**Background**

A rental firm hires out floor-cleaning machines to shops, clinics and halls. It needs a driverless scrubber-dryer that washes and dries hard floors during opening hours. Its units change hands weekly, ride in vans and meet careless users.

**Goals**

- Scrub a path of at least 450 mm, and cover 1,600 m² an hour.
- Work 2 hours on a charge.
- Take at least 25 L of clean water and collect the dirty water of that fill. Water and dirt aboard may reach 42 kg.
- Climb 8% ramps with that load.
- Slow down for people, and stop when its front is pushed with 100 N.
- Brushes and drying head come off by hand. The dirty tank can be reached by arm and rinsed on site.

**Constraints**

- It passes a clear door opening of 800 mm and turns round in an aisle of 1.4 m.
- The drained machine hangs from one hook of the depot hoist, which is set to 1,500 N.
- Someone will step on the front edge (800 N) and lean on an open cover (100 N at its edge).
- It charges at the firm's 24 V, 20 A wall docks. They touch two pads of 82 x 23 mm on the machine's centre line, 321 and 371 mm above the floor, and have an infrared beacon at the upper pad.
- Floors are wet with detergent. IEC 63327 applies.
- Volume is 400 a year. Works cost is at most €9,000, with at most €150,000 of tooling.
- The maker is a sheet-metal and plastics shop. Its moulding press takes parts up to about 600 mm long, and its milling table takes 700 x 400 mm.

**Design reasoning**

**What the brief asks of the structure**

With 145 kg dry and 42 kg of water and dirt, the machine weighs 187 kg, or 1,834 N. The hard cases are an 8% ramp, a foot on the nose, the hoist, and a person in front of it.

**Fitting a wide path into a short machine**

1. *Two 250 mm discs side by side.* They scrub 500 mm. One 450 mm disc would be 200 mm longer. With only half of that ahead of the axle, the turning circle would grow from 1,240 to about 1,440 mm, past the aisle. The discs turn in opposite senses, so their side forces cancel.

2. *Two driven wheels behind, a caster in front.* The machine turns about the middle of its axle. The furthest point is the bumper's front corner, 620 mm away. The bumper is 700 mm wide and leads through the door. The drying head stays inside that width even when it swings.

3. *Tanks one behind the other, over the battery.* Stacked tanks would hide the lower mouth, and both mouths are needed from above: one to fill, one to rinse by arm. Each tank is 452 x 208 x 408 mm. The battery lies low, near the drive axle.

**Driving**

4. *Hub motors with 165 mm tyres.* The ramp takes 1,834 × 0.08 = 147 N, and rolling about 37 N at 2%. That is 184 N × 0.0825 m / 2 = 7.6 N m per wheel, against 10 N m rated. At 1 m/s they turn at 116 rpm, against 200 rated. Each runs on its own bearings and has a parking brake. An aluminium block with a steel cap clamps the flatted shaft. Even with the whole weight on one wheel, the shaft sees 1,834 × 35 / 750 = 86 MPa.

5. *Guard wheels 12.5 mm off the floor.* They catch the nose if the caster drops into a gully, yet take no load from the drive wheels on a flat floor. I allow 500 N on each.

**Keeping tools on an uneven floor**

6. *Deck on two parallel links.* A single arm from the same pivot would tilt the discs by 25/280, about 5 degrees, as the bristles wear. That is 22 mm across a disc. The two 120 mm links keep them level.

7. *Actuators that lift but don't press.* Each rod's pin runs in a slot, so the brush load is the deck's own weight, about 20 kg. The 750 N actuator lifts some 200 N. Each disc needs about 98 N × 0.4 × 0.1 m = 4 N m, and its gearmotor gives 8. With the rod fully out, the deck can still sink 25 mm and rise 9 mm.

8. *A trailing curved squeegee.* It is about 670 mm wide, to catch water thrown past the 500 mm path, and swings 25 degrees each way against two springs. Its arm multiplies the weight: with all of it taken at the drying head, 69 N × 212 / 77 = 190 N at the rod, again against 750 N.

**Water, and suction that crushes tanks**

9. *Ribbed HDPE tanks with 5 mm walls.* The blower's 11 kPa puts 0.452 × 0.408 × 11,000 = 2.0 kN on a large face of the recovery tank, so grooves 18 mm deep stiffen it. Whether they hold it against creep for two hours is still to be worked out and tested. Its floor falls 2.5 degrees to the drain. A mouth of 244 x 128 mm passes an arm, and a rinse gun hangs on the flank.

**People around it**

10. *See first, touch second.* A lidar, two depth cameras and six ultrasonic sensors slow the machine. The bumper slides 25 mm on rails and yaws about a track roller, so two switches sense the front and most of the flanks. Each return spring has 70,000 × 1.4⁴ / (8 × 13.6³ × 12) = 1.1 N/mm. Two of them, pressed 26 mm at the switching point, give 58 N.

11. *One stop circuit.* The stop button drops the contactor. This cuts wheels, discs, blower, lifts, pump and valve, and the wheel brakes fall.

12. *Abuse goes to steel.* A foot on the nose bends the 6 mm carrier between the washers on its two pads: 800 × 184 / 4 / (29 × 6² / 6) = 211 MPa. S235 would leave only 235 / 211 = 1.1, so the carrier is S355, which gives 355 / 211 = 1.7. The lifting ring stands on the frame, in a notch of the lid. Its arm sees 1,500 × 82.5 / (48 × 12² / 6) = 107 MPa.

**Making 400 a year**

- Large covers: 3 to 3.3 mm ABS, thermoformed and routed. They are too large for the press or too few to repay a mould. This asks for draft and even walls. The front shell, about 620 x 680 mm, overhangs the milling table, so a way to trim the big covers has to be found.
- Small trim (pods, visors, brow, bezel): injection moulded. The longest is about 510 mm.
- Tanks: rotomoulded, with rounded corners and a mould each.
- Frame: laser-cut, folded and sawn S235, or S355 where the load asks for it, welded and powder coated. It doesn't fit the milling table, so pivots are reamed in line after welding. Holes of 20 mm in the rear rail hangers let the reamer through.
- Deck and squeegee arm: stainless 304, because they live in detergent.
- Squeegee body: sand-cast aluminium, routed only at its seats and top.
- Bought: motors, actuators, caster, battery, blower, pump, drivers, computer and sensors.

**Building and servicing it**

1. Bolt wheels and caster to the chassis.
2. Build the deck on the bench and bring it up from below, its motors and actuator through the base. Pin the actuator to its tower, then the links.
3. Fit the squeegee arm, then slide on the bumper from the front.
4. Add battery and pump, then the upper frame, electrics and blower.
5. Set in the tanks, and hold them down with the top plate and foam pads.
6. Fit the rear cover, pipes, tank lids and lid hinge.
7. Close the sides, front, lid and console, then add skirts, squeegee and brushes.

Power and signal leads run in lanes in front of a partition that keeps the electrics from the tanks. Leads to covers have slack loops. Leads and hoses to the deck and squeegee hang free to follow the lift. The battery slides out to the left once the left panel, the rear cover and the strap are off.

**Check against the brief**

- Path: met, 500 mm. On the centre line the bristles only just meet, so a narrow streak is scrubbed less.
- Coverage: 0.5 m × 1 m/s = 1,800 m²/h in theory. Overlap, turns and slowing to about 0.3 m/s near people take from this, and only 11% may go, so 1,600 in use is doubtful and to be tested. A higher speed away from people, with its power and stopping distance, has to be worked out.
- Two hours: not shown. The control cuts out at 5%, so 1,536 Wh × 0.95 / 700 W = 2.08 h. At 10% it would be 1,536 × 0.9 / 700 = 1.97 h, about a minute and a half short. The 700 W is an estimate without the scanner asked for below, and 4% to spare doesn't cover that or the battery's ageing. The run is to be tested; if it falls short, the blower must draw less or the battery grow.
- Water: met, about 30 L clean and 27 L recovered. A full 30 L fill relies on a tenth staying on the floor.
- Load of 42 kg: the shelf is laid out for both tanks full, 560 N; to be tested.
- Ramp: met on rated torque with both heads raised; wet grip to be tested.
- Push of 100 N: 58 N plus friction at the front, to be tested. A push square to the flank beside the drive axle isn't sensed.
- Slowing for people: missed, and essential. So far the machine slows only through its computer. Peak torque brakes at 606 N / 187 kg = 3.2 m/s², so a stop from 1 m/s takes 155 mm and the bumper has 25. It can only finish a stop from about 0.3 m/s. So a safety-rated scanner at leg height must slow the drives to that near people, without the computer, and a safe speed monitor must drop the contactor if they don't. Their cost, their room in the nose and the speed that wet grip allows have to be worked out.
- Door and aisle: met, 700 mm and 1,240 mm.
- Hoist: 145 kg is 1,422 N, but a tally of the pieces comes nearer to 152 kg, or 1,491 N. To be weighed. The bridge under the ring sees an estimated 167 MPa; to be proof-tested. For a hung load the 235 / 167 = 1.4 of S235 is too little, so the bridge is S355, which gives 2.1. Its welds still have to be worked out to match.
- Foot on the nose: to be tested. The middle of the carrier holds by the sum above; the plastic shell and the corners aren't worked out, and the corners need their own sum.
- Open cover: missed. 100 N × 0.63 m = 63 N m goes through a single stay. The S355 hinge arms see an estimated 250 MPa; to be tested. Steel catches on both hinge stands must hold the open lid instead, so that both arms share the push and it can't shut on someone. Their shape, their release by hand and their way past the moving stay have to be worked out.
- Hand service: met. Brushes hold by magnets, the squeegee by two knobs, each skirt by two thumb screws. Worn blades still need a key.
- Dock: pads match in place and size; docking to be tested. The bumper's nose stands 26 mm ahead of the pads, so the firm must still say how far its docks' contacts reach out; if it is less, the pads must come forward.
- Detergent: stainless and coated parts; to be tested.
- IEC 63327: to be tested.
- Cost and tooling: not costed. Parts, labour and moulds must be added up against €9,000 and €150,000 before release. Thermoformed covers, rotomoulded tanks and a laser-cut frame serve them.

The model below still lacks two changes: the scanner with its speed monitor, and the lid's catches. Both hold up its release, and so do the sums for the bridge's welds, the carrier's corners, the recovery tank's walls, the higher speed and the cost, the way to trim the big covers, and the reach of the docks' contacts. The hoist has only 9 N left, so any more weight they add must be saved elsewhere.

design.py (build123d, millimetres) builds the pieces and their assembly, and ends with product, the parts list, where each made piece names the folder of its shop programs. Its other words: bodies: what moves as one, the first standing still; joins: how the copies of a body hold; joints: a tree, each at 0 in the pose drawn; stops: copies that meet at the end of a range; loops: pins that close a linkage; rolls: how it runs on the floor; springs: their two ends; cables: drawn only; order: each copy with the way it comes from, and how far; show: about six seconds of the product at work; along: threaded on before the wire is fixed; bends: pressed aside as the other moves; carries: the load of its use; yearly: how many are made in a year; spec: the ratings, loads, sizes and flows of such a product; drives: what moves each axis; tools: tool points with their payload. Part 1 of 5:

FILE: design.py
"""Autonomous floor scrubber-dryer: two discs, trailing squeegee, differential drive. The nose points to -y."""

import math
from functools import cache

from build123d import *


SIDES = (1, -1)
UP, DOWN, FORE, AFT, RIGHT, LEFT = (0, 0, 1), (0, 0, -1), (0, -1, 0), (0, 1, 0), (1, 0, 0), (-1, 0, 0)
CUT = Mode.SUBTRACT
GLUE_LINE = 0.1
M3_CLEAR, M4_CLEAR, M5_CLEAR, M6_CLEAR, M8_CLEAR = 3.4, 4.5, 5.5, 6.6, 9


def sin(degrees):
    return math.sin(math.radians(degrees))


def cos(degrees):
    return math.cos(math.radians(degrees))


def tan(degrees):
    return math.tan(math.radians(degrees))


# ---- Body panels
FRONT_WALL, SIDE_WALL, REAR_WALL, LID_WALL, BROW_WALL, CONSOLE_WALL, BUMPER_WALL, SKIRT_WALL = 3.3, 3.2, 3, 3.2, 3, 3, 3, 3
LEAN, TUCK, CHIN_LEAN, BROW_LEAN, ROOF_SLOPE, REAR_DRAFT = 6.5, 17.5, 8, 35.5, 3, 1.5
HIP_X, HIP_Z = 335, 279  # the widest line
NOSE_Y, WAIST_Z, CHIN_Z, JAW_Z = -378, 392, 276, 188
HEM_Z, SHOULDER_Z = 176, 855
TAIL_Y, TAIL_HEM_Z, TAIL_TOP_Z, TAIL_CORNER = 395, 153, 848, 24
SEAM, SEAM_HIP_Y, SEAM_TOP_Y, SEAM_TOP_Z = 2.5, 132, 199, 882
TRIM_R = 4.5  # inside corners of routed edges
OPENING = [(93, 201), (233, 200), (265, 252), (255, 261), (106, 261)]
LONG_LAMP = [(65, 431), (76, 436), (129, 679), (126, 684), (145, 768), (137, 768)]
SHORT_LAMP = [(59, 366), (98, 313), (113, 313), (67, 374)]
LAMP_T, LAMP_R = 8, 2
CONTACT_Z, CONTACT_SIZE, CONTACT_T, CONTACT_STUD_X, DOCK_EYE_D, CARRIER_T = (371, 321), (82, 23), 4, 28, 9, 5
CONTACT_STUD_L, CONTACT_WASHER, CONTACT_NUT_H, RING_LUG_T, RING_LUG_L, SPRING_WASHER_T = 16, (4.3, 12, 1), 3.2, 1, 22, 0.5
CONTACT_SLEEVE_D, FLANGE_ROOM = 8, (6, 2)
POD_X, POD_Z, POD_FACE_Y, POD_SIZE, POD_DEPTH, POD_WALL, SONAR_FACE = 154, 319, -380, (60, 36), 56, 2, (46, 24)
POD_BASE, POD_SHIFT, POD_FLARE = (70, 42), 3, 15  # each pod flares toward the shell, most at its outer end
TRIM_T, CHIN_INSET, CAMERA_RIM = 1.5, 2.5, (-1.5, 2.5)
SIDE_SONAR, SIDE_SONAR_D = (-177, 32), 24
BEZEL_WALL, BEZEL_SCREW, CAMERA_SIZE, CAMERA_DEPTH, WINDOW_SIZE, WINDOW_T = 2.5, (66, 836), (90, 23), 22, (93, 26), 2
CAMERA_SCREW_X, CAMERA_FOOT, CAMERA_NECK_X, LEVEL_CAMERA = 22.5, (42, -296), 17, (-318, 828)
LINER_FLANGE, LINER_DEPTH, LINER_TAPER, LINER_WALL = 6, 14, 5, 2
SLOT_X, SLOT_TOP_Z, SLOT_BACK_Y, VISOR_BACK_Y, VISOR_SEAM_Z = 135, 900, -236, -250, 885
VISOR_SCREWS = [(168, -292), (225, -262)]
RING_Y, RING_Z = 165, 1071
SCREEN_SIZE, SCREEN_SCREW, STOP_X, SWITCH_HOLE = (154, 90), (84, 52), 150, 22.5  # the console's controls
SERVICE = {"Isolator": (-165, 46), "Strainer": (-100, 46), "Sounder": (-45, 34), "Release body": (62, 46), "Charger socket": (135, 34)}  # x, and the hole in the rear cover
SERVICE_Z, SERVICE_FOOT_X, RELEASE_STROKE = 350, 165, 20
REAR_SONAR, DRAIN_WINDOW_Z, CLIP_D = (250, 330), 300, 16  # on the rear face
TAIL_LAMP_X, TAIL_LAMP, TAIL_LAMP_DEPTH = 174, [(60, -20), (59, 0), (40, 20)], 28
GUN_Y, GUN_CLIP_Z, GUN_HOSE_Z, GUN_RECESS, GUN_RECESS_Z, GUN_RECESS_LAP = 300, 690, 228, (60, 72, 10), 752, 8
BRACKET_T, BRACKET_W, BRACKET_LEG, BRACKET_FOOT, BRACKET_SCREW = 2, 30, 35, 44, 34  # bonded inside the panels

# ---- Bumper
BUMPER_X, BUMPER_Y, BUMPER_NOSE_X, BUMPER_CORNER_Y, BUMPER_END_Y, BUMPER_R = 350, -405, 182, -240, -190, 22
BUMPER_Z, BUMPER_CREASE_Z, BUMPER_CHAMFER, SCOOP_Z, SCOOP_X, SCOOP_FLARE, LEDGE_X = 30, 90, 17, 68, 68, 6.5, 306
SKIRT_END_Y, SKIRT_HEEL_Y, SKIRT_RISE = 326, 250, 24
CARRIER_Z, SLIDE_T, GUIDE_X, GUIDE_Y, SKIRT_BRACKET_Y, SKIRT_SCREW_X = 111, 6, 298, 215, (-105, 105), 293
BUMPER_TRAVEL, BUMPER_YAW, BUMPER_TRIP = 25, 1, 2  # a sensor drops out once its leg of the carrier has run back by the trip
BUMPER_TOP = CARRIER_Z + SLIDE_T + GLUE_LINE + BUMPER_WALL
SPOOL_D, SPOOL_BORE, SPOOL_FLANGE_D, SPOOL_FLANGE_T, SLIDE_WASHER_T, SLIDE_PLAY, RAIL_FLOAT = 10, 6.2, 20, 2.5, 2, 0.5, 3
SPOOL_GRIP = SLIDE_T + SLIDE_WASHER_T + SLIDE_PLAY
RAIL_X, RAIL_W, RAIL_H, RAIL_Y, FRONT_HANGER_Y, HANGER_W, ACCESS_D, LUG_T = 280, 25, 20, (-208, 230), 74, 48, 20, 8
RAIL_TOP = CARRIER_Z - SLIDE_WASHER_T
SPRING_D, SPRING_WIRE, SPRING_L, SPRING_FREE, SPRING_COILS, SPRING_SEAT = 15, 1.4, 62, 86, 12, 22
SENSOR_Y, SENSOR_SCREW, SENSOR_WINDOW = -30, 10, (16, 34)
TRACK_Y, TRACK_ROLLER, TRACK_STUD, TRACK_SHANK, TRACK_PLAY = 168, (16, 11), (6, 16), 8, 0.5  # a KR16 on the right rail is the carrier's pivot
BACKING_Z, BACKING_T, BACKING_INSET, BACKING_L, GUSSET_X, GUSSET_ALONG, CARRIER_INSET = (34, 66), 4, 4.1, 205, 62, (70, 170), (26, 49)
BUMPER_RIB_INSET, BUMPER_RIB_L, CASTER_NOTCH = (5.6, 28), 185, (22, 30, 50)  # the notch: how far in, and its half widths
NOSE_SPOOL, NOSE_FLANGE_D, NOSE_PAD_X, NOSE_PAD_Y = (112, -348), 40, (88, 164), (-362, -300)
HORN_Y, HORN_NECK_Y, HORN_TAIL_Y = -344, (-290, -238), -150
NOSE_BUFFER, NOSE_BUFFER_D, NOSE_BUFFER_L, BUFFER_SEAT = (140, 48), 30, 30, (36, 32)  # x and z; the backing meets the buffers after 17 mm
SKIRT_BRACKET_W, SKIRT_BRACKET_T = 50, 3

# ---- Chassis and wheels
BASE_Z, BASE_T, BASE_X = 192, 5, 286
BASE_TOP = BASE_Z + BASE_T
CROSS_TUBE, CROSS_L, CROSS_Y = (40, 20, 2), 300, (-260, 270)
AXLE_Y, WHEEL_X, WHEEL_D, WHEEL_W, SHAFT_D, SHAFT_FLATS = 190, 242, 165, 50, 20, 18
PILLAR_X, PILLAR_SIZE, PILLAR_BOLT, CAP_BOLT, CAP_T, CAP_GAP = 184.5, (45, 80), (12, 26), (12, 22), 12, 0.5
DOWEL, DOWEL_Y, DOWEL_DEPTH = (6, 16), 32, 12
PILLAR_Z = WHEEL_D / 2 - SHAFT_FLATS / 2 + CAP_GAP
CASTER_Y, CASTER_D, CASTER_W, CASTER_TRAIL, CASTER_H, CASTER_FOOT_T, CASTER_POST = -300, 80, 40, 25, 108, 12, (40, 40, 3)
CASTER_POST_HOLE = (6, 7, 16)  # its size, x, and height in the post
GUARD_Y, GUARD_Z, GUARD_D, GUARD_W = -190, 50, 75, 30
CABLE_HOLE, SPILL_HOLE, CABLE_HOLE_D, EXHAUST = (215, 10), (-62, 322), 30, (110, 318)  # the battery slides out to the left, behind the cables
RELEASE_HOLE, RELEASE_ARM = (168, 270), 56  # the ways of the brakes' release cables, and the reach of their levers

# ---- Pivots
PIN_D, PIN_PLAY, PIN_HEAD, CLIP_GROOVE, PIN_TIP = 10, 0.05, (14, 3), (8, 1.1), 2.5
BUSH_D, BUSH_FLANGE_T, END_PLAY = 12, 1, 0.5
LINK_T, LINK_W, LINK_L, LINK_WEB, LINK_LIP, LINK_END, HANGER_T = 3, 96, 120, 17, 13, 14, 5
HANGER_X = LINK_W / 2 + BUSH_FLANGE_T + END_PLAY
PIVOT_GRIP = HANGER_T + BUSH_FLANGE_T + LINK_T + 2 * END_PLAY
FORK_X, FORK_T, ARM_TOWER_Z, ACTUATOR_STROKE, ACTUATOR_SHUT = 22, 4, 344, 70, 198
DECK_LUG_EYE, DECK_FLOAT, ARM_LUG_EYE, ARM_FLOAT, LUG_SLOT = 46, 34, 61, 22, 10.3  # both heads hang in slots, and lie on the floor by their own weight
CLEVIS_GRIP = 2 * (FORK_X + FORK_T) + END_PLAY

# ---- Brush deck, drawn raised
DECK_LIFT, DECK_Z, DECK_T, DECK_R, DECK_WALL_T, DECK_WALL_H = 45, 126, 4, 139, 4, 40
DISC_Y, DISC_D, BRUSH_H = -82, 250, 45
DISC_X = DISC_D / 2  # the bristles meet
MOTOR_OFFSET, MOTOR_D, MOTOR_PILOT, MOTOR_PCD, MOTOR_SWAY = 56, 100, 40, 64, 3
HUB_D, HUB_FLANGE, HUB_PILOT, HUB_TOP, HUB_BORE, HUB_PCD, KEY = 40, (90, 10), 10, 28, 20, 68, (6, 12.8)
MAGNET, PEG_D, HUB_WASHER = (15, 5), 8.5, (30, 5)
LINK_Y, LINK_Z = 198, (77.5, 132.5)
LINK_ANGLE = math.degrees(math.asin(DECK_LIFT / 2 / LINK_L))
DECK_PIVOT_Y = LINK_Y - LINK_L * cos(LINK_ANGLE)
DECK_TOWER_Z = DECK_Z + DECK_T + DECK_LUG_EYE + ACTUATOR_SHUT
SPLASH_T, SPLASH_END_X, SPLASH_SCREW_Z, SPLASH_SCREWS, SPLASH_GAP, BAND_T, BAND_H = 3, 95, -18, (130, 35), 10, 1.5, 22
NOZZLE, DECK_TAB_X = (85, -122), 81

# ---- Squeegee, drawn on the floor
SQUEEGEE_X, SQUEEGEE_Z, SQUEEGEE_TOP = 330, 22, 58
BACK_Y, BACK_R, BELLY_Y, BELLY_R = 480, 1000, 434, 1600  # the rear and the front blade seat
PORT_D, SPIGOT, SPIGOT_BED = 28, (38, 1.5, 54), (38.3, 12)
PORT_Y = (BACK_Y + BELLY_Y) / 2
BLADE_H, BLADE_SCREW_Z, NOTCH, NOTCH_ANGLES = 56, 42, (4, 10), [1.5 * k for k in range(-7, 8)]
REAR_BLADE, FRONT_BLADE = (4, 19.5, (-17, -10, -3.4, 3.4, 10, 17)), (3, 12, (-9.8, -5.8, -1.8, 1.8, 5.8, 9.8))  # thickness, half angle, screws
KNOB, ROLLER, ROLLER_D, ROLLER_H = (95, 453), (317, 415), 40, GUARD_W
BLADE_FOLD, TRAIL_WHEEL, TRAIL_WHEEL_D, TRAIL_CLEAR = 2, (125, 385), 40, 1.5  # the height wheels touch once the blades have folded
TIP_SEAL, TIP_SCREW_Z, TIP_WASHER = (24, 38, 2), 29, (5.3, 15, 1.2)
ARM_Y, ARM_END_Y, ARM_EYE_Y, ARM_SINK, SWING_Y, SWING_STOP_R, SWING, SWING_BOSS = 238, 415, 315, 12, 340, 60, 25, (20, 40)
SWING_SPRING_X, SWING_SPRING_Z, SEAT_W = 60, 46, 24
SWING_SPRING_D, SWING_SPRING_WIRE, SWING_SPRING_L, SWING_SPRING_FREE, SWING_SPRING_COILS = 20, 1.8, 70, 98, 10
ARM_UNDER = SQUEEGEE_TOP + SLIDE_T + END_PLAY + BUSH_FLANGE_T
ARM_Z, SWING_BOSS_TOP = ARM_UNDER + LINK_WEB, ARM_UNDER + LINK_T + SWING_BOSS[1]
SWING_GRIP = SWING_BOSS_TOP + BUSH_FLANGE_T - SQUEEGEE_TOP

# ---- Upper frame, tanks and lid hinge
POST_X, POST_Y, POST, POST_END_T = 245, (-190, 300), (25, 25, 2), 10
SHELF_Z, TOP_Z, SHEET_T, COVER_SCREW_X, COVER_SCREW_DROP, REST_Y, REST_L = 430, 850, 4, 170, 22, (-120, 149), 77
PARTITION_Y, PARTITION_Z = POST_Y[0] - POST[0] / 2 - SHEET_T, (400, 845)
FENCE, FENCE_L, BATTERY_PLAY = (20, 20, 3), 240, 0.5
BATTERY_SIZE, BATTERY_Y, STRAP_Y, STRAP_W, STRAP_SCREW_X, STRAP_PAD, STRAP_GAP = (300, 190, 210), 130, 115, 40, 170, (280, 36, 6), 4
TANK_SIZE, TANK_WALL, TANK_R, TANK_Y, NECK_D, NECK_H, MOUTH_D = (452, 208, 408), 5, 20, (-96, 114), 150, 34, 104
TANK_RIBS, RIB_DEPTH, RIB_FLOOR, RIB_FLANK, RIB_R, TANK_END_R = (110, 200, 290), 18, 20, 30, 12, 10  # the ribs carry the blower's 11 kPa
CLEAN_LEVELS, RECOVERY_LEVELS, LEVEL_D, OUTLET, OUTLET_D, VENT_Z = (50, 375), (50, 340), 16, (110, -44), 20, 430
HATCH, HATCH_X, HATCH_R, HATCH_RIM, HATCH_EDGE_R, ROOF_R, HATCH_GASKET, HATCH_KNOB = (284, 168), -62, 40, 20, 6, 12, (5, 14), (83, 104)
FLOOR_FALL, DRAIN, DRAIN_D, BEARER_X, BEARER_Y = 2.5, (190, 55), 32, (-210, 120), 60
FLOAT, FLOAT_D, FLOAT_L, FLOAT_SLOTS = (-150, 0), 56, 160, (-150, -85)  # the ball shuts 20 mm over the full switch
INLET_START_Y, INLET_Z, INLET_BEND, GROMMET_D = 166, 780, 60, 48
ELBOW_SEAT, ELBOW_SOCKET, ELBOW_SPIGOT, ELBOW_BEND, ELBOW_WALL = 24, 20, 40, 20, 3  # two elbows raise the inlet's lip 58 mm over the full switch
BASKET, BASKET_X, BASKET_KEY_D = (72, 124, 110), -79, 7
TANK_LID_T, GASKET, GASKET_SQUEEZE, TANK_KNOB_R, LID_POST_D, PAD_X, PAD_SIZE = 8, (116, 134, 12), 4, 92, 16, (100, 150), (20, 150, 12)
NECK_TOP = SHELF_Z + TANK_SIZE[2] + NECK_H
TANK_LID_Z, LID_POST_L = NECK_TOP + GASKET[2] - GASKET_SQUEEZE, NECK_TOP - TOP_Z  # the posts end under the lid, so the knobs set the squeeze
NECK_SEAL, RIM_X, RIM_Y, RIM_H, RIM_CORNER, SPILL_DRAIN, SPILL_STUB = (148, 166, 3), (-218, 126), (-190, 246), 25, 50, (-40, 232), (12, 1.5, 25)
BLOWER, BLOWER_FEET, MOUNT_H = (-160, 310), [(75 * cos(a), 75 * sin(a)) for a in (0, 130, 230)], 15
PUMP_Y, PUMP_SCREW, PUMP_PORT, VALVE_Y, VALVE_SCREW_X, VALVE_PORT_X, FOOT_T = -235, (40, 36), (41, 14, 72), -160, 30, 13, 4
HOSE_CLAMP_X, HOSE_CLAMP_SCREW = 90, 22
HINGE_X, HINGE_Y, HINGE_Z, NECK_R, NECK_ANGLE, LID_OPEN = 103, 228, 1053, (46, 78), 88, 85
BRIDGE, BRIDGE_Y, BRIDGE_Z, BRIDGE_X, RING_STAND_X, RING_ARM, RING_BOSS_D, RING_NOTCH = (25, 25, 3), 260, 1027, 210, 202, (48, 12), 25, (26, 31)
STAY_FOOT, STAY_R, STAY_ANGLE, STAY_STROKE, BUFFER = (80, 886), 59, 40, 80, (75, -335)
STAY_HEAD = (HINGE_Y - STAY_R * cos(STAY_ANGLE), HINGE_Z - STAY_R * sin(STAY_ANGLE))
CONSOLE_STAY_X, CONSOLE_SCREW_Z, CONSOLE_SCREW_UP = 215, 868, 50
LIDAR_Y, LIDAR_SCREW, SLOT_SCREW = -278, 28, (100, -218)

# ---- Electrics on the partition: place (x, z), case, screw pitch
COMPUTER = ((-110, 772), (180, 120, 55), (196, 90))
WHEEL_DRIVER = ((-115, 603), (140, 96, 32), (156, 60))
BRUSH_DRIVER = ((115, 603), (140, 96, 32), (156, 60))
CONVERTER = ((140, 460), (74, 60, 32), (90, 0))
CONTACTOR = ((0, 470), (56, 50, 50), (72, 0))
FUSE_BOX = ((-140, 470), (116, 50, 34), (132, 0))
BOARD_AT, BOARD_SIZE, STANDOFF_L = (120, 745), (160, 100, 1.6), 10
BOARD_HOLES = [(s * 75, k * 45) for s in SIDES for k in SIDES] + [(4, -31), (-4, 31), (75, 0)]
PLUG_ROW, PLUG_COLUMN, PLUG_ROOM = 41, 60, 48
PLUGS = {**{name: (x, -PLUG_ROW) for name, x in (("supply", -60), ("deck", -42), ("squeegee", -21), ("pump", -3), ("valve", 11), ("contactor", 25), ("lamps", 39), ("bumper", 57))},
         **{name: (x, PLUG_ROW) for name, x in (("computer", -60), ("drivers", -45), ("pods", -30), ("sides", -16), ("rear", -2), ("dock", 11), ("levels", 30), ("stop", 55))},
         **{name: (PLUG_COLUMN, y) for name, y in (("relay", 10), ("sounder", -2), ("tail", -14))}, "release": (38, 21)}


# ---- Lines of the body

def side_x(z):
    return HIP_X - (z - HIP_Z) * tan(LEAN) if z > HIP_Z else HIP_X - (HIP_Z - z) * tan(TUCK)


def nose_y(z):
    return NOSE_Y + (z - WAIST_Z) * tan(LEAN) if z > WAIST_Z else NOSE_Y + max(CHIN_Z - z, 0) * tan(CHIN_LEAN)


def tail_y(z):
    return TAIL_Y - max(HIP_Z - z, 0) * tan(TUCK)


def flank_x(y, z):
    """The rear cover's side, which narrows toward the tail."""
    return side_x(z) - (y - SEAM_HIP_Y) * tan(REAR_DRAFT)


def seam_y(z):
    return SEAM_HIP_Y + (z - HIP_Z) * (SEAM_TOP_Y - SEAM_HIP_Y) / (SEAM_TOP_Z - HIP_Z)


def eave_z(y):
    """The top edge of the side panels, which rises toward the tail."""
    return SEAM_TOP_Z - (SEAM_TOP_Y - y) * tan(ROOF_SLOPE)


def roof_z(y):
    return 1063 + (y - 10) * tan(ROOF_SLOPE)


def brow_y(z):
    return -349 - (z - 883) * tan(BROW_LEAN)


def at_height(a, b, z):
    return tuple(Vector(a) + (Vector(b) - Vector(a)) * ((z - a[2]) / (b[2] - a[2])))


def on_facet(x, z, a, b, c):
    n = (Vector(b) - Vector(a)).cross(Vector(c) - Vector(a))
    return x, a[1] - (n.X * (x - a[0]) + n.Z * (z - a[2])) / n.Y, z


def far(p):
    return -p[0], *p[1:]


def both(across, half):
    """A symmetric set of facets: bands across the middle between the corners of across, and those of half on each side."""
    return [*((a, b, far(b), far(a)) for a, b in zip(across, across[1:])), *half, *(tuple(map(far, f[::-1])) for f in half)]


def local(plane, facets):
    return [tuple(tuple(plane.to_local_coords(Vector(p))) for p in facet) for facet in facets]


def seen_on(plane, points):
    return [tuple(plane.to_local_coords(Vector(p)))[:2] for p in points]


def whole(half):
    return [*half, *map(far, half[::-1])]


# Corners of the formed panels; those on a rim lie a trimming margin outside it.
TOP, WAIST, FOOT = (157, nose_y(863), 863), (55, NOSE_Y, WAIST_Z), (123, NOSE_Y, 301)
CHIN, JAW, THROAT = (95, NOSE_Y, CHIN_Z), (77, nose_y(JAW_Z), JAW_Z), (58, -340, 168)
TEMPLE, CHEEK = (216, -300, 822), (318, -258, 283)
CHEEK_HIGH, CHEEK_LOW = at_height(TEMPLE, CHEEK, 621), at_height(TEMPLE, CHEEK, 437)
JOWL, JOWL_MID = on_facet(279, 168, CHIN, CHEEK, JAW), on_facet(200, 168, CHIN, CHEEK, JAW)
EAR, EAR_LOBE, WING_HIGH, WING_LOW = (280, -268, 863), (247, -284, 836), (287, -269, 613), (321, -254, 460)
FRONT_FACETS = both([TOP, WAIST, FOOT, CHIN, JAW, THROAT], [
    (TOP, TEMPLE, WAIST), (WAIST, TEMPLE, CHEEK_HIGH), (WAIST, CHEEK_HIGH, CHEEK_LOW), (WAIST, CHEEK_LOW, CHEEK, FOOT),
    (FOOT, CHEEK, CHIN), (CHIN, CHEEK, JOWL, JOWL_MID), (CHIN, JOWL_MID, JAW), (JAW, JOWL_MID, THROAT),
    (TOP, EAR, EAR_LOBE), (TOP, EAR_LOBE, TEMPLE), (TEMPLE, EAR_LOBE, WING_HIGH, CHEEK_HIGH),
    (CHEEK_HIGH, WING_HIGH, WING_LOW, CHEEK_LOW), (CHEEK_LOW, WING_LOW, CHEEK)])
FRONT_RIM = whole([(272, HEM_Z), (310, 284), (284, 437), (311, 462), (239, 838), (259, SHOULDER_Z)])

SHOULDER, HIP, HEM = (side_x(892), -268, 892), (HIP_X, -243, HIP_Z), (side_x(168), -226, 168)
SHOULDER_IN, HIP_IN, HEM_IN = (208, -291, 892), (265, -270, HIP_Z), (246, -275, 168)
SIDE_TAIL = [(side_x(z), 208, z) for z in (892, HIP_Z, 168)]
SIDE = Plane((HIP_X, 0, HIP_Z), AFT, (cos(LEAN), 0, sin(LEAN)))
SIDE_FACETS = local(SIDE, [(SHOULDER, HIP, SIDE_TAIL[1], SIDE_TAIL[0]), (HIP, HEM, SIDE_TAIL[2], SIDE_TAIL[1]), (SHOULDER, SHOULDER_IN, HIP_IN, HIP), (HIP, HIP_IN, HEM_IN, HEM)])
SIDE_RIM = seen_on(SIDE, [
    (275, -250, HEM_Z + 2), (side_x(HEM_Z), seam_y(HEM_Z), HEM_Z), (side_x(SEAM_TOP_Z), SEAM_TOP_Y, SEAM_TOP_Z), (264, -281, eave_z(-281)), (237, -280, 820), (283, -265, 437), (301, -256, HIP_Z)])
SIDE_RIM_R = 3

TAIL_LEVELS = (TAIL_TOP_Z + 8, HIP_Z, TAIL_HEM_Z - 8)
TAIL_FRONT = [(flank_x(108, z), 108, z) for z in TAIL_LEVELS]
TAIL_SIDE = [(flank_x(tail_y(z) - TAIL_CORNER, z), tail_y(z) - TAIL_CORNER, z) for z in TAIL_LEVELS]
TAIL_BACK = [(x - TAIL_CORNER, y + TAIL_CORNER, z) for x, y, z in TAIL_SIDE]
REAR_FACETS = both(TAIL_BACK, [(a[k], a[k + 1], b[k + 1], b[k]) for a, b in ((TAIL_FRONT, TAIL_SIDE), (TAIL_SIDE, TAIL_BACK)) for k in (0, 1)])

PEAK, CROWN, CROWN_TAIL = (154, -395, 934), (96, 10, roof_z(10)), (216, 207, roof_z(207))
LID_CORNER, LID_EDGE, LID_FOOT = (260, -292, 917), (265, -292, 885), (271, -292, 846)
LID_TAIL = [(235, 207, 1051), (247, 207, 977), (271, 207, 872)]
ROOF = Plane((0, RING_Y, roof_z(RING_Y)), RIGHT, (0, -sin(ROOF_SLOPE), cos(ROOF_SLOPE)))
LID_FACETS = local(ROOF, both([PEAK, CROWN, CROWN_TAIL], [
    (PEAK, CROWN, CROWN_TAIL, LID_CORNER), (LID_CORNER, CROWN_TAIL, LID_TAIL[0]),
    (LID_CORNER, LID_TAIL[0], LID_TAIL[1], LID_EDGE), (LID_EDGE, LID_TAIL[1], LID_TAIL[2], LID_FOOT)]))
LID_RIM = seen_on(ROOF, whole([(153, -387, 936), (256, -279, 919), (300, -256, 919), (300, 240, 919)]))
LID_SEAM = Plane((0, SEAM_TOP_Y, SEAM_TOP_Z), RIGHT, -ROOF.y_dir)

BROW_HIGH, BROW_LOW = (153, brow_y(940), 940), (155, brow_y(877), 877)
BROW = Plane((0, brow_y(SLOT_TOP_Z), SLOT_TOP_Z), RIGHT, (0, -cos(BROW_LEAN), -sin(BROW_LEAN)))
BROW_FACETS = local(BROW, both([BROW_HIGH, BROW_LOW], [(BROW_HIGH, BROW_LOW, (266, -266, 877), (263, -270, 927))]))
BROW_RIM = seen_on(BROW, whole([*((x, brow_y(z), z) for x, z in ((SLOT_X - 20, SLOT_TOP_Z), (SLOT_X, VISOR_SEAM_Z + 1), (155, VISOR_SEAM_Z + 1))),
                                (255, -274.5, VISOR_SEAM_Z + 1), (253, -278.5, 913), (153, brow_y(929), 929)]))

CONSOLE_Y, CONSOLE_DRAFT = 184, 2
CONSOLE_SECTION = [(197, 1088), (236, 1046), (247, 977), (268, 886), (266, 843)]
CONSOLE_BACK = [(0, 335, 1066), (0, 358, 1027), (0, 330, 1013), (0, TAIL_Y, 888)]

SKIRT_ROWS = [[(x, y, z + rise * k) for k, y in enumerate((BUMPER_END_Y - 6, SKIRT_END_Y + 8))] for x, z, rise in (
    (BUMPER_X - 1, 20, 0), (BUMPER_X - 1, BUMPER_CREASE_Z, SKIRT_RISE + 10), (BUMPER_X - BUMPER_CHAMFER, BUMPER_TOP + 0.5, SKIRT_RISE), (LEDGE_X - 8, BUMPER_TOP + 2.5, SKIRT_RISE))]
SKIRT_FACETS = [(a[0], a[1], b[1], b[0]) for a, b in zip(SKIRT_ROWS, SKIRT_ROWS[1:])]
SKIRT_RIM = [(BUMPER_END_Y + SEAM, BUMPER_Z), (SKIRT_HEEL_Y, BUMPER_Z - 2), (SKIRT_END_Y, 124), (SKIRT_END_Y - 22, 155), (BUMPER_END_Y + SEAM, 155)]

BEZEL_BASE = [(x, nose_y(z), z) for x, z in ((96, 854), (58, 743))]
BEZEL_FACE = [(88, -340, 854), (50, -376, 772)]


def face_between(low, high, share=0.5, x=0):
    """A plane on the band between two corners, with z pointing out of the body."""
    a, b = Vector(x, *low[1:]), Vector(x, *high[1:])
    across = Vector(1, 0, 0) if a.Y < 0 else Vector(-1, 0, 0)
    return Plane(a + (b - a) * share, across, across.cross(b - a))


NOSE, TAIL = face_between(WAIST, TOP, 0), Plane((0, TAIL_Y, 0), LEFT, AFT)
CAMERAS = [face_between(BEZEL_FACE[1], BEZEL_FACE[0], 0.67), face_between(BEZEL_BASE[1], BEZEL_FACE[1], 0.55)]
CHIN_FACE = face_between(JAW, CHIN, 0)
DESK = face_between(CONSOLE_BACK[3], CONSOLE_BACK[2])
DESK_FOOT = face_between(CONSOLE_BACK[3], CONSOLE_BACK[2], 0)
TAIL_LAMPS = [face_between(CONSOLE_BACK[1], CONSOLE_BACK[0], x=s * TAIL_LAMP_X) for s in SIDES]
JOWL_PLANE = Plane(CHIN, (Vector(on_facet(200, CHIN_Z, CHIN, CHEEK, JAW)) - Vector(CHIN)), (Vector(JAW) - Vector(CHIN)).cross(Vector(CHEEK) - Vector(CHIN)))
HOSE_PORT = Plane((flank_x(GUN_Y, GUN_HOSE_Z), GUN_Y, GUN_HOSE_Z), z_dir=(1, tan(REAR_DRAFT), -tan(TUCK)))
FLANK = Plane((flank_x(GUN_Y, GUN_CLIP_Z), GUN_Y, GUN_CLIP_Z), (-tan(REAR_DRAFT), 1, 0), (1, tan(REAR_DRAFT), tan(LEAN)))


# ---- Features

def outline(points, radius=0):
    """A face within the points, its corners rounded by radius."""
    area = sum(a[0] * b[1] - b[0] * a[1] for a, b in zip(points, [*points[1:], points[0]]))
    face = Face(Wire.make_polygon(points if area > 0 else points[::-1]))
    return face.fillet_2d(radius, face.vertices()) if radius else face


def grown(points, by):
    """The corners of an outline whose edges lie further out."""
    p = [Vector(q) for q in points]
    way = math.copysign(1, sum(a.cross(b).Z for a, b in zip(p, p[1:] + p[:1])))
    normals = [(b - a).normalized().cross(Vector(0, 0, way)) for a, b in zip(p, p[1:] + p[:1])]
    return [tuple(q + (m + n) * (by / (1 + m.dot(n))))[:2] for q, m, n in zip(p, normals[-1:] + normals, normals)]


def strip(line, thickness, radius):
    """The section of a folded sheet: one face follows the line, the metal lies to its left, radius is inside the bends."""
    p = [Vector(q) for q in line]
    normals = [Vector(0, 0, 1).cross((b - a).normalized()) for a, b in zip(p, p[1:])]
    other = [q + (m + n) * (thickness / (1 + m.dot(n))) for q, m, n in zip(p, normals[:1] + normals, normals + normals[-1:])]
    face = Face(Wire.make_polygon(p + other[::-1]))
    for k in range(1, len(p) - 1):
        outer, inner = (p[k], other[k]) if normals[k - 1].cross(normals[k]).Z > 0 else (other[k], p[k])
        for corner, r in ((inner, radius), (outer, radius + thickness)):
            face = face.fillet_2d(r, [face.vertices().sort_by_distance(corner)[0]])
    return face


def oval(size, more=0):
    with BuildSketch() as sketch:
        SlotOverall(size[0] + 2 * more, size[1] + 2 * more)
    return sketch.face()


def oblong(width, height, radius=0, at=(0, 0)):
    return outline([(at[0] + i * width / 2, at[1] + j * height / 2) for i, j in ((-1, -1), (1, -1), (1, 1), (-1, 1))], radius)


def pad(face, start, end, plane=Plane.XY, mode=Mode.ADD):
    """Extrudes a face on a plane from start to end along its normal."""
    extrude(plane.offset(start) * face, amount=end - start, dir=plane.z_dir, mode=mode)


def rounds(d, spots, start, end, plane=Plane.XY, mode=Mode.ADD):
    """Round bosses at the spots of a plane, from start to end along its normal."""
    add([plane * Solid.make_cylinder(d / 2, end - start, Plane((*spot, start))) for spot in spots], mode=mode)


def holes(d, spots, start=-1, end=20, plane=Plane.XY):
    rounds(d, spots, start, end, plane, CUT)


def turned(profile, plane=Plane.XY, mode=Mode.ADD):
    """Revolves a profile of (radius, height) about the plane's normal."""
    add(plane * Solid.revolve(Plane.XZ * outline(profile), 360, Axis.Z), mode=mode)


def four(x, y):
    return [(i * x, j * y) for i in SIDES for j in (SIDES if y else (1,))]


def two(x, y=0):
    return [(s * x, y) for s in SIDES]


def circle_of(d, count, start=0):
    return [(d / 2 * cos(start + 360 * k / count), d / 2 * sin(start + 360 * k / count)) for k in range(count)]


def is_flat(points):
    a, b, c, *others = map(Vector, points)
    return all(abs((b - a).cross(c - a).normalized().dot(p - a)) < 1e-6 for p in others)


def patch(points):
    """A facet; four corners that are not in one plane give a ruled face."""
    if is_flat(points):
        return Face(Wire.make_polygon(points))
    return Face.make_surface_from_curves(Edge.make_line(points[0], points[1]), Edge.make_line(points[3], points[2]))


def inside_of(facets, wall, heart):
    """The facets one wall nearer to heart, a point in the body; at a corner the large facets count most."""
    around = {}
    for facet in facets:
        size = patch(facet).area ** 0.5
        for k, p in enumerate(facet):
            n = (Vector(facet[k - 1]) - Vector(p)).cross(Vector(facet[(k + 1) % len(facet)]) - Vector(p)).normalized()
            around.setdefault(p, []).append((n if n.dot(Vector(heart) - Vector(p)) > 0 else -n, size))
    moved = {}
    for p, planes in around.items():
        step, total = Vector(), sum(size for _, size in planes)
        for _ in range(80):
            step += sum((n * ((wall - n.dot(step)) * size) for n, size in planes), Vector()) / total
        moved[p] = Vector(p) + step * (wall and wall / max(n.dot(step) for n, _ in planes))
    return [[moved[p] for p in facet] for facet in facets]


def panel(facets, wall, heart):
    """A shell of even wall behind the facets."""
    inner, edges = inside_of(facets, wall, heart), {}
    for a, b in zip(facets, inner):
        for k in range(len(a)):
            edges.setdefault(frozenset((a[k - 1], a[k])), []).append((a[k - 1], a[k], b[k], b[k - 1]))
    rim = [shared[0] for shared in edges.values() if len(shared) == 1]
    inner = [half for a, b in zip(facets, inner) for half in ((b[:3], [b[0], *b[2:]]) if is_flat(a) and not is_flat(b) else (b,))]
    return Solid(Shell([patch(f) for f in (*facets, *inner, *rim)])).fix()


def other_hand(piece):
    with BuildPart() as part:
        add(piece)
        mirror(about=Plane.YZ, mode=Mode.REPLACE)
    return part.part



FRONT_VIEW = Plane.XZ  # x across, y up, z toward the nose
SIDE_VIEW = Plane.YZ  # x toward the tail, y up, z to the right
KEEP = Mode.INTERSECT
BEZEL_SCREW_AT = two(BEZEL_SCREW[0], (BEZEL_SCREW[1] - WAIST_Z) / cos(LEAN))


@cache
def front_blank():
    return panel(FRONT_FACETS, FRONT_WALL, (0, 300, 520))


@cache
def front_windows():
    """The large cut-outs, then the narrow ones."""
    large = [oblong(100, 96, 6, (0, 797))]
    narrow = [Pos(0, z) * oval(CONTACT_SIZE, 0.5) for z in CONTACT_Z]
    for s in SIDES:
        large += [outline([(s * x, z) for x, z in OPENING], 8), Pos(s * (POD_X + POD_SHIFT), POD_Z) * oval(POD_BASE, 0.1)]
        narrow += [outline([(s * x, z) for x, z in grown(SHORT_LAMP, GLUE_LINE)], LAMP_R + GLUE_LINE)]
    return large, narrow


LONG_LAMP_ON_NOSE = [(x, (z - WAIST_Z) / cos(LEAN)) for x, z in LONG_LAMP]


def lamp_slots():
    return [outline([(s * x, y) for x, y in grown(LONG_LAMP_ON_NOSE, GLUE_LINE)], LAMP_R + GLUE_LINE) for s in SIDES]


@cache
def make_front_shell():
    with BuildPart() as part:
        add(front_blank())
        pad(outline(FRONT_RIM, TRIM_R), 200, 400, FRONT_VIEW, KEEP)
        for window in sum(front_windows(), []):
            pad(window, 200, 400, FRONT_VIEW, CUT)
        for slot in lamp_slots():
            pad(slot, -10, 5, NOSE, CUT)
        holes(4, BEZEL_SCREW_AT, -10, 5, NOSE)
    return part.part


@cache
def side_blank():
    return panel(SIDE_FACETS, SIDE_WALL, (0, 250, -300))


@cache
def make_right_panel():
    with BuildPart() as part:
        add(side_blank())
        pad(outline(SIDE_RIM, SIDE_RIM_R), -120, 1, mode=KEEP)
        holes(SIDE_SONAR_D + 0.2, [SIDE_SONAR], -10, 1)
    return part.part


@cache
def make_left_panel():
    return other_hand(make_right_panel())


@cache
def rear_blank():
    return panel(REAR_FACETS, REAR_WALL, (0, 0, 520))


REAR_RIM = [(seam_y(TAIL_HEM_Z) + SEAM, TAIL_HEM_Z), (420, TAIL_HEM_Z), (420, TAIL_TOP_Z), (seam_y(TAIL_TOP_Z) + SEAM, TAIL_TOP_Z)]
COVER_SCREWS = [spot for z in (SHELF_Z, TOP_Z) for spot in two(COVER_SCREW_X, z - COVER_SCREW_DROP)]


@cache
def rear_windows():
    """Inlet, drain hose and the vents for the blower motor's cooling air."""
    vents = [Pos(-100, 480 + 22 * k) * oval((120, 10)) for k in range(5)]
    return [Pos(0, INLET_Z) * Face(Wire.make_circle(GROMMET_D / 2)), oblong(40, 110, 16, (DRAIN[0], DRAIN_WINDOW_Z)), *vents]


RECESS_VIEW = Plane((flank_x(GUN_Y, GUN_RECESS_Z), GUN_Y, GUN_RECESS_Z), AFT, RIGHT)


@cache
def make_rear_cover():
    with BuildPart() as part:
        add(rear_blank())
        pad(outline(REAR_RIM), -400, 400, SIDE_VIEW, KEEP)
        for window in rear_windows():
            pad(window, -400, -370, FRONT_VIEW, CUT)
        holes(M4_CLEAR, COVER_SCREWS, -400, -380, FRONT_VIEW)
        for x, d in SERVICE.values():
            holes(d, [(x, SERVICE_Z)], -400, -380, FRONT_VIEW)
        holes(SIDE_SONAR_D + 0.2, two(*REAR_SONAR), -400, -380, FRONT_VIEW)
        holes(20, [(0, 0)], -6, 2, HOSE_PORT)
        pad(oblong(*GUN_RECESS), -20, 20, RECESS_VIEW, CUT)
    return part.part


@cache
def lid_blank():
    return panel(LID_FACETS, LID_WALL, (0, -180, -260))


def ring_notch():
    """Lets the lid open past the lifting ring, which stands on the frame."""
    return outline(whole([(RING_NOTCH[0], -RING_NOTCH[1]), (RING_NOTCH[0], 60)]), 10)


@cache
def make_lid():
    corner = ROOF.to_local_coords(LID_SEAM.origin)
    with BuildPart() as part:
        add(lid_blank())
        pad(outline(LID_RIM, 10), corner.Z + SEAM, 5, mode=KEEP)
        split(bisect_by=Plane.XZ.offset(SEAM - corner.Y), keep=Keep.TOP)
        pad(ring_notch(), -10, 5, mode=CUT)
    return part.part


@cache
def brow_blank():
    return panel(BROW_FACETS, BROW_WALL, (0, -50, -300))


@cache
def make_brow():
    with BuildPart() as part:
        add(brow_blank())
        loft([Pos(0, 0, z) * outline(grown(BROW_RIM, z * tan(1)), 3) for z in (1, -100)], ruled=True, mode=KEEP)
    return part.part


def console_form(wall):
    """The console's outside, or with a wall the room in it; it runs on past the trimmed edges."""
    profile = grown([(CONSOLE_Y - 20, 1073), *(p[1:] for p in CONSOLE_BACK), (TAIL_Y, 780), (CONSOLE_Y - 20, 740)], -wall)
    face = outline(profile)
    for corner, r in zip(profile[1:5], (6 - wall, 6 - wall, 6 + wall, 6 - wall)):
        face = face.fillet_2d(r, [face.vertices().sort_by_distance(corner)[0]])
    section, corner = whole([*CONSOLE_SECTION, (265, 720)]), sum(TAIL_BACK[0][:2])
    with BuildPart() as part:
        loft([FRONT_VIEW.offset(-y) * outline(grown(section, -wall - (y - CONSOLE_Y) * tan(CONSOLE_DRAFT))) for y in (CONSOLE_Y, TAIL_Y + 10)], ruled=True)
        pad(face, -300, 300, SIDE_VIEW, KEEP)
        pad(outline(grown(whole([(300, 100), (300, corner - 300), (corner - 420, 420)]), -wall)), 700, 1100, mode=KEEP)
    return part.part


@cache
def console_blank():
    return console_form(0) - console_form(CONSOLE_WALL)


def screen_window():
    """Seen from behind."""
    return oblong(SCREEN_SIZE[0] + 4, (SCREEN_SIZE[1] + 7) * DESK.y_dir.Z, TRIM_R, (0, DESK.origin.Z - 0.7))


@cache
def make_console():
    with BuildPart() as part:
        add(console_blank())
        split(bisect_by=LID_SEAM.offset(-SEAM / 2), keep=Keep.BOTTOM)
        split(bisect_by=Plane.XY.offset(TOP_Z + 1), keep=Keep.TOP)
        pad(screen_window(), -80, 1, TAIL, CUT)
        holes(M3_CLEAR, four(*SCREEN_SCREW), -8, 2, DESK)
        holes(SWITCH_HOLE, [(STOP_X, 0)], -8, 2, DESK)
        holes(M4_CLEAR, two(CONSOLE_STAY_X, CONSOLE_SCREW_UP), -8, 2, DESK_FOOT)
        holes(M4_CLEAR, two(CONSOLE_STAY_X, CONSOLE_SCREW_Z), -400, -385, FRONT_VIEW)
        for lamp in TAIL_LAMPS:
            holes(4, [(0, 0)], -6, 2, lamp)
    return part.part


def bumper_form(wall):
    """The bumper's outside, or with a wall the room in it; it runs on past the trimmed edges."""
    plan = whole([(BUMPER_NOSE_X, BUMPER_Y), (BUMPER_X, BUMPER_CORNER_Y), (BUMPER_X, BUMPER_END_Y + 60)])
    slope = math.degrees(math.atan2(BUMPER_CHAMFER - 1.5, BUMPER_TOP - BUMPER_CREASE_Z))
    rows = [(BUMPER_Z - 8 - wall, wall - 0.2), (BUMPER_CREASE_Z - wall * tan(slope / 2), 1.5 + wall), (BUMPER_TOP - wall, BUMPER_CHAMFER + wall * tan(45 - slope / 2))]
    scoop = face_between((0, BUMPER_Y + 1, SCOOP_Z), (0, BUMPER_Y + BUMPER_CHAMFER, BUMPER_TOP - 2), 0).offset(-wall)
    with BuildPart() as part:
        loft([Pos(0, 0, z) * outline(grown(plan, -inset), BUMPER_R - inset / 2) for z, inset in rows], ruled=True)
        loft([scoop.offset(out) * outline(whole([(SCOOP_X + SCOOP_FLARE * out, -20), (SCOOP_X + 8 + SCOOP_FLARE * out, 70)])) for out in (0, 12)], ruled=True, mode=CUT)
    return part.part


BUMPER_INSIDE = whole([(165, -358), (LEDGE_X, -220), (LEDGE_X, BUMPER_END_Y + 40)])


@cache
def bumper_blank():
    return bumper_form(0) - bumper_form(BUMPER_WALL)


@cache
def make_bumper():
    with BuildPart() as part:
        add(bumper_blank())
        pad(oblong(800, 300, 0, (0, BUMPER_END_Y - 150)), BUMPER_Z, 130, mode=KEEP)
        pad(outline(BUMPER_INSIDE, 15), 100, 130, mode=CUT)
    return part.part


@cache
def skirt_blank():
    return panel(SKIRT_FACETS, SKIRT_WALL, (200, 0, 60))


@cache
def make_right_skirt():
    with BuildPart() as part:
        add(skirt_blank())
        pad(outline(SKIRT_RIM), LEDGE_X, 360, SIDE_VIEW, KEEP)
    return part.part


@cache
def make_left_skirt():
    return other_hand(make_right_skirt())


# ---- Fittings of the body

def bezel_opening(n, reach):
    """The upper one is drawn with the mould, the lower one by a slide."""
    way = Vector((UP, FORE)[n])
    return Solid.extrude(Pos(way * -3.5) * NOSE.location.inverse() * CAMERAS[n].location * oval(WINDOW_SIZE), way * reach)


def bezel_form(wall):
    """The nose over a camera that looks ahead and one that looks at the floor; with a wall, the room in it. It stands on z = 0."""
    (top, low), (brim, tip) = ([NOSE.to_local_coords(Vector(p)) for p in pair] for pair in (BEZEL_BASE, BEZEL_FACE))
    corners = [tuple(p) for p in (top + (top - brim) / 2, brim, tip, low + (low - tip) / 4)]
    facets = inside_of(both(corners, [corners]), wall, (0, (top.Y + low.Y) / 2, 0))
    ends = [facets[0][0], facets[2][1], facets[2][2], facets[0][3]]
    with BuildPart() as part:
        add(Solid(Shell([patch(facet) for facet in (*facets, ends)])).fix())
        split(bisect_by=Plane.XY, keep=Keep.TOP)
        if wall:
            add([Solid.make_cone(3.2, 3.5, 30, Plane((*spot, 0))) for spot in BEZEL_SCREW_AT], mode=CUT)
    return part.part

@cache
def make_camera_bezel():
    with BuildPart() as part:
        add(bezel_form(0))
        add(bezel_form(BEZEL_WALL), mode=CUT)
        add([bezel_opening(n, 5) for n in (0, 1)], mode=CUT)
        add([Solid.make_cone(1.5, 1.3, 17, Plane((*spot, 0))) for spot in BEZEL_SCREW_AT], mode=CUT)
    return part.part


# The upper camera stands level behind its slanted window, so that its field meets that of the lower one.
CAMERA_BACKS = [Plane((0, *LEVEL_CAMERA), RIGHT, FORE), CAMERAS[1].offset(-BEZEL_WALL - WINDOW_T - 1 - CAMERA_DEPTH)]


@cache
def make_camera_bracket():
    """Hangs both cameras from the frame."""
    def seen(plane, *spots):
        return [tuple(plane.from_local_coords((0, *spot)))[1:] for spot in spots]

    upper, lower = CAMERA_BACKS
    under, half = TOP_Z - SHEET_T, CAMERA_FOOT[0] + 6
    line = [(CAMERA_FOOT[1] + 9, under), *seen(upper, (under - upper.origin.Z, 0), (-14, 0)), *seen(lower, (17, 0), (-12, 0))]
    neck = outline(seen(upper, (-24, -6), (-7, -6), (-7, 6)) + seen(lower, (30, 6), (8, 6), (8, -6)))
    with BuildPart() as part:
        pad(strip(line, BRACKET_T, BRACKET_T), -half, half, SIDE_VIEW)
        for s in SIDES:
            pad(neck, s * CAMERA_NECK_X, s * half, SIDE_VIEW, CUT)
        holes(M4_CLEAR, two(*CAMERA_FOOT), under - 3, under)
        holes(M6_CLEAR, [(s * LIDAR_SCREW, LIDAR_Y - LIDAR_SCREW) for s in SIDES], under - 3, under)
        for back in CAMERA_BACKS:
            holes(M3_CLEAR, two(CAMERA_SCREW_X), -BRACKET_T, 0, back)
            pad(oval((18, 10)), -BRACKET_T, 0, back, CUT)  # passes a USB-C plug
    return part.part


@cache
def make_camera_window():
    with BuildPart() as part:
        pad(oval(WINDOW_SIZE, 2.5), 0, WINDOW_T)
    return part.part


@cache
def make_camera_rim():
    with BuildPart() as part:
        pad(oval(WINDOW_SIZE, CAMERA_RIM[1]), 0, TRIM_T)
        pad(oval(WINDOW_SIZE, CAMERA_RIM[0]), 0, TRIM_T, mode=CUT)
    return part.part


@cache
def make_chin_cover():
    with BuildPart() as part:
        pad(outline(grown(seen_on(CHIN_FACE, whole([JAW, CHIN])), -CHIN_INSET), 2), 0, TRIM_T)
    return part.part


@cache
def make_recess_floor():
    """Is bonded behind the rear cover, as the floor of the recess for the rinse gun's head."""
    with BuildPart() as part:
        pad(oblong(GUN_RECESS[0] + 2 * GUN_RECESS_LAP, GUN_RECESS[1] + 2 * GUN_RECESS_LAP, GUN_RECESS[2]), 0, TRIM_T)
    return part.part


def visor_form(wall):
    """The band under the brow, beside the lidar's slot; with a wall, the room in it."""
    low = [(SLOT_X + 1, VISOR_BACK_Y - 1), (SLOT_X + 1, -327), (156, -327), (257, -270), (257, VISOR_BACK_Y - 1)]
    high = [(SLOT_X, VISOR_BACK_Y), (SLOT_X, -349), (155, -349), (258, -271), (258, VISOR_BACK_Y)]
    floor, rim = SHOULDER_Z + 2.5, VISOR_SEAM_Z - 1
    low = [tuple(Vector(a) + (Vector(b) - Vector(a)) * (wall / (rim - floor)))[:2] for a, b in zip(low, high)]
    with BuildPart() as part:
        loft([Pos(0, 0, z) * outline(grown(plan, -wall), 4 - wall) for z, plan in ((floor + wall, low), (rim, high))], ruled=True)
        if not wall:
            add([Solid.make_cone(3.7, 4, floor - TOP_Z, Plane((*spot, TOP_Z))) for spot in VISOR_SCREWS])
            holes(2.7, VISOR_SCREWS, TOP_Z, floor + BEZEL_WALL)
    return part.part


@cache
def make_right_visor():
    with BuildPart() as part:
        add(visor_form(0))
        add(visor_form(BEZEL_WALL), mode=CUT)
    return part.part


@cache
def make_left_visor():
    return other_hand(make_right_visor())


LINER_PLANE = Plane(JOWL_PLANE.offset(-FRONT_WALL - 1.7 * GLUE_LINE).origin, JOWL_PLANE.x_dir, -JOWL_PLANE.z_dir)
LINER_EYE = seen_on(JOWL_PLANE, [on_facet(x, z, CHIN, CHEEK, JAW) for x, z in OPENING])


def liner_form(wall):
    """The funnel behind a corner opening; with a wall, the room in it. z points into the robot."""
    eye = [(u, -v) for u, v in LINER_EYE]
    with BuildPart() as part:
        loft([Pos(0, 0, z) * outline(grown(eye, LINER_WALL - wall - inset), 10 - wall - inset / 2) for z, inset in ((0, 1), (LINER_DEPTH, 1 + LINER_TAPER))], ruled=True)
        if not wall:
            loft([Pos(0, 0, z) * outline(grown(eye, LINER_FLANGE - inset), 12 - inset) for z, inset in ((0, 0), (LINER_WALL, 0.1))], ruled=True)
    return part.part


@cache
def make_right_liner():
    with BuildPart() as part:
        add(liner_form(0))
        add(liner_form(LINER_WALL), mode=CUT)
    return part.part


@cache
def make_left_liner():
    return other_hand(make_right_liner())


def pod_form(wall):
    with BuildPart() as part:
        loft([Pos(POD_SHIFT, 0, z) * oval(POD_BASE, -wall - z * tan(1)) for z in (0, POD_DEPTH)], ruled=True)
        loft([Pos(0, 0, z) * oval(POD_SIZE, (POD_DEPTH - z) * tan(POD_FLARE) - wall / cos(POD_FLARE)) for z in (0, POD_DEPTH - wall)], ruled=True, mode=KEEP)
        fillet(part.edges().group_by(Axis.Z)[-1], 3 - wall)
    return part.part


@cache
def make_pod():
    with BuildPart() as part:
        add(pod_form(0))
        add(pod_form(POD_WALL), mode=CUT)
        pad(oval(SONAR_FACE, 0.3), POD_DEPTH - 5, POD_DEPTH + 1, mode=CUT)
    return part.part


def tail_lamp_form(wall):
    shape = whole(TAIL_LAMP)
    with BuildPart() as part:
        loft([Pos(0, 0, z) * outline(grown(shape, -wall - z * tan(2)), 5 - wall) for z in (0, TAIL_LAMP_DEPTH - wall)], ruled=True)
        fillet(part.edges().group_by(Axis.Z)[-1], 3 - wall)
    return part.part


@cache
def make_tail_lens():
    with BuildPart() as part:
        add(tail_lamp_form(0))
        add(tail_lamp_form(2), mode=CUT)
    return part.part


@cache
def make_long_diffuser():
    with BuildPart() as part:
        pad(outline(LONG_LAMP_ON_NOSE, LAMP_R), 0, LAMP_T)
    return part.part


@cache
def make_short_diffuser():
    with BuildPart() as part:
        pad(outline([(x, z - WAIST_Z) for x, z in SHORT_LAMP], LAMP_R), 0, LAMP_T)
    return part.part


@cache
def make_lower_contact():
    with BuildPart() as part:
        pad(oval(CONTACT_SIZE), 0, CONTACT_T)
    return part.part


@cache
def make_upper_contact():
    with BuildPart() as part:
        add(make_lower_contact())
        holes(DOCK_EYE_D + 0.5, [(0, 0)])
    return part.part


CONTACT_MID_Z = sum(CONTACT_Z) / 2
CONTACT_STUDS = four(CONTACT_STUD_X, CONTACT_Z[0] - CONTACT_MID_Z)


@cache
def make_contact_carrier():
    """Insulates the two charging contacts."""
    with BuildPart() as part:
        pad(oblong(100, 84, 6), 0, CARRIER_T)
        holes(CONTACT_SLEEVE_D + 0.2, CONTACT_STUDS)
        holes(DOCK_EYE_D + 0.2, [(0, CONTACT_Z[0] - CONTACT_MID_Z)])
    return part.part


@cache
def make_contact_sleeve():
    """Takes the nut's force past the plastic, and is counterbored for the weld stud's flange."""
    with BuildPart() as part:
        rounds(CONTACT_SLEEVE_D, [(0, 0)], 0, CARRIER_T)
        holes(CONTACT_WASHER[0], [(0, 0)])
        holes(FLANGE_ROOM[0], [(0, 0)], -1, FLANGE_ROOM[1])
    return part.part


def bracket(lean, hanging):
    """The leg is bonded to a panel at x = 0, the foot reaches in to the frame."""
    line = [(-BRACKET_FOOT, 0), (0, 0), (BRACKET_LEG * sin(lean), BRACKET_LEG * cos(lean) * (-1 if hanging else 1))]
    with BuildPart() as part:
        pad(strip(line[::-1] if hanging else line, BRACKET_T, BRACKET_T), -BRACKET_W / 2, BRACKET_W / 2, Plane.XZ)
        holes(M4_CLEAR, [(-BRACKET_SCREW, 0)], -5, 5)
    return part.part


@cache
def make_upper_bracket():
    return bracket(LEAN, True)


@cache
def make_hem_bracket():
    return bracket(TUCK, False)


@cache
def make_chin_bracket():
    return bracket(CHIN_LEAN, False)


@cache
def make_skirt_bracket():
    """Lies on the carrier under a thumb screw, so that the skirt comes off for a change of brush."""
    wall = BUMPER_X - 1 - SKIRT_WALL - SKIRT_SCREW_X
    with BuildPart() as part:
        pad(strip([(wall, -64), (wall, -34), (wall - 16, 0), (-9, 0)], SKIRT_BRACKET_T, SKIRT_BRACKET_T), -SKIRT_BRACKET_W / 2, SKIRT_BRACKET_W / 2, Plane.XZ)
        holes(M4_CLEAR, [(0, 0)], -5, 5)
    return part.part


@cache
def make_slot_liner():
    """Roof and back of the lidar's slot; the brow is bonded to its lip."""
    roof, behind = SLOT_TOP_Z + 2, (BROW_WALL + GLUE_LINE) / cos(BROW_LEAN)
    line = [(brow_y(924) + behind, 924), (brow_y(roof) + behind, roof), (SLOT_BACK_Y, roof), (SLOT_BACK_Y, TOP_Z), (SLOT_BACK_Y + 28, TOP_Z)]
    with BuildPart() as part:
        pad(strip(line, BRACKET_T, BRACKET_T), -SLOT_X - 5, SLOT_X + 5, SIDE_VIEW)
        holes(M4_CLEAR, two(*SLOT_SCREW), TOP_Z - 1, TOP_Z + 5)
        holes(M6_CLEAR, two(*BUFFER), roof - 1, roof + 5)
    return part.part


# ---- Chassis: a weldment of laser-cut S235 and box tube

HEM_BRACKET_Y, UPPER_BRACKET_Y, CHIN_BRACKET_X, NOSE_BRACKET_X = (-165, 30), (-120, 120), 42, 125
BRACKET_Z, UPPER_BRACKET_Z = BASE_Z - BRACKET_T, TOP_Z + BRACKET_T
HEM_BRACKET_X = side_x(BRACKET_Z) - (SIDE_WALL + GLUE_LINE) / cos(TUCK)
CHIN_BRACKET_Y = nose_y(BRACKET_Z) + (FRONT_WALL + GLUE_LINE) / cos(CHIN_LEAN)
UPPER_BRACKET_X = side_x(UPPER_BRACKET_Z) - (SIDE_WALL + GLUE_LINE) / cos(LEAN)
NOSE_BRACKET_Y = nose_y(UPPER_BRACKET_Z) + (FRONT_WALL + GLUE_LINE) / cos(LEAN)
HEM_SCREWS = [(s * (HEM_BRACKET_X - BRACKET_SCREW), y) for s in SIDES for y in HEM_BRACKET_Y]
CHIN_SCREWS = two(CHIN_BRACKET_X, CHIN_BRACKET_Y + BRACKET_SCREW)
UPPER_SCREWS = [(s * (UPPER_BRACKET_X - BRACKET_SCREW), y) for s in SIDES for y in UPPER_BRACKET_Y]
NOSE_SCREWS = two(NOSE_BRACKET_X, NOSE_BRACKET_Y + BRACKET_SCREW)
POSTS = [spot for y in POST_Y for spot in two(POST_X, y)]
PILLAR_BOLTS = [(s * PILLAR_X + x, AXLE_Y + y) for s in SIDES for x, y in four(*PILLAR_BOLT)]
PUMP_SCREWS = [(x, PUMP_Y + y) for x, y in four(*PUMP_SCREW)] + two(VALVE_SCREW_X, VALVE_Y) + [(HOSE_CLAMP_X, PUMP_Y + s * HOSE_CLAMP_SCREW) for s in SIDES]
DOWELS = [(0, s * DOWEL_Y) for s in SIDES]
PILLAR_DOWELS = [(s * PILLAR_X + x, AXLE_Y + y) for s in SIDES for x, y in DOWELS]
BASE_HOLES = two(*CABLE_HOLE) + two(*NOZZLE) + two(*RELEASE_HOLE) + [SPILL_HOLE]
TOWER_EYES = [(DISC_Y, DECK_TOWER_Z), (ARM_EYE_Y, ARM_TOWER_Z)]
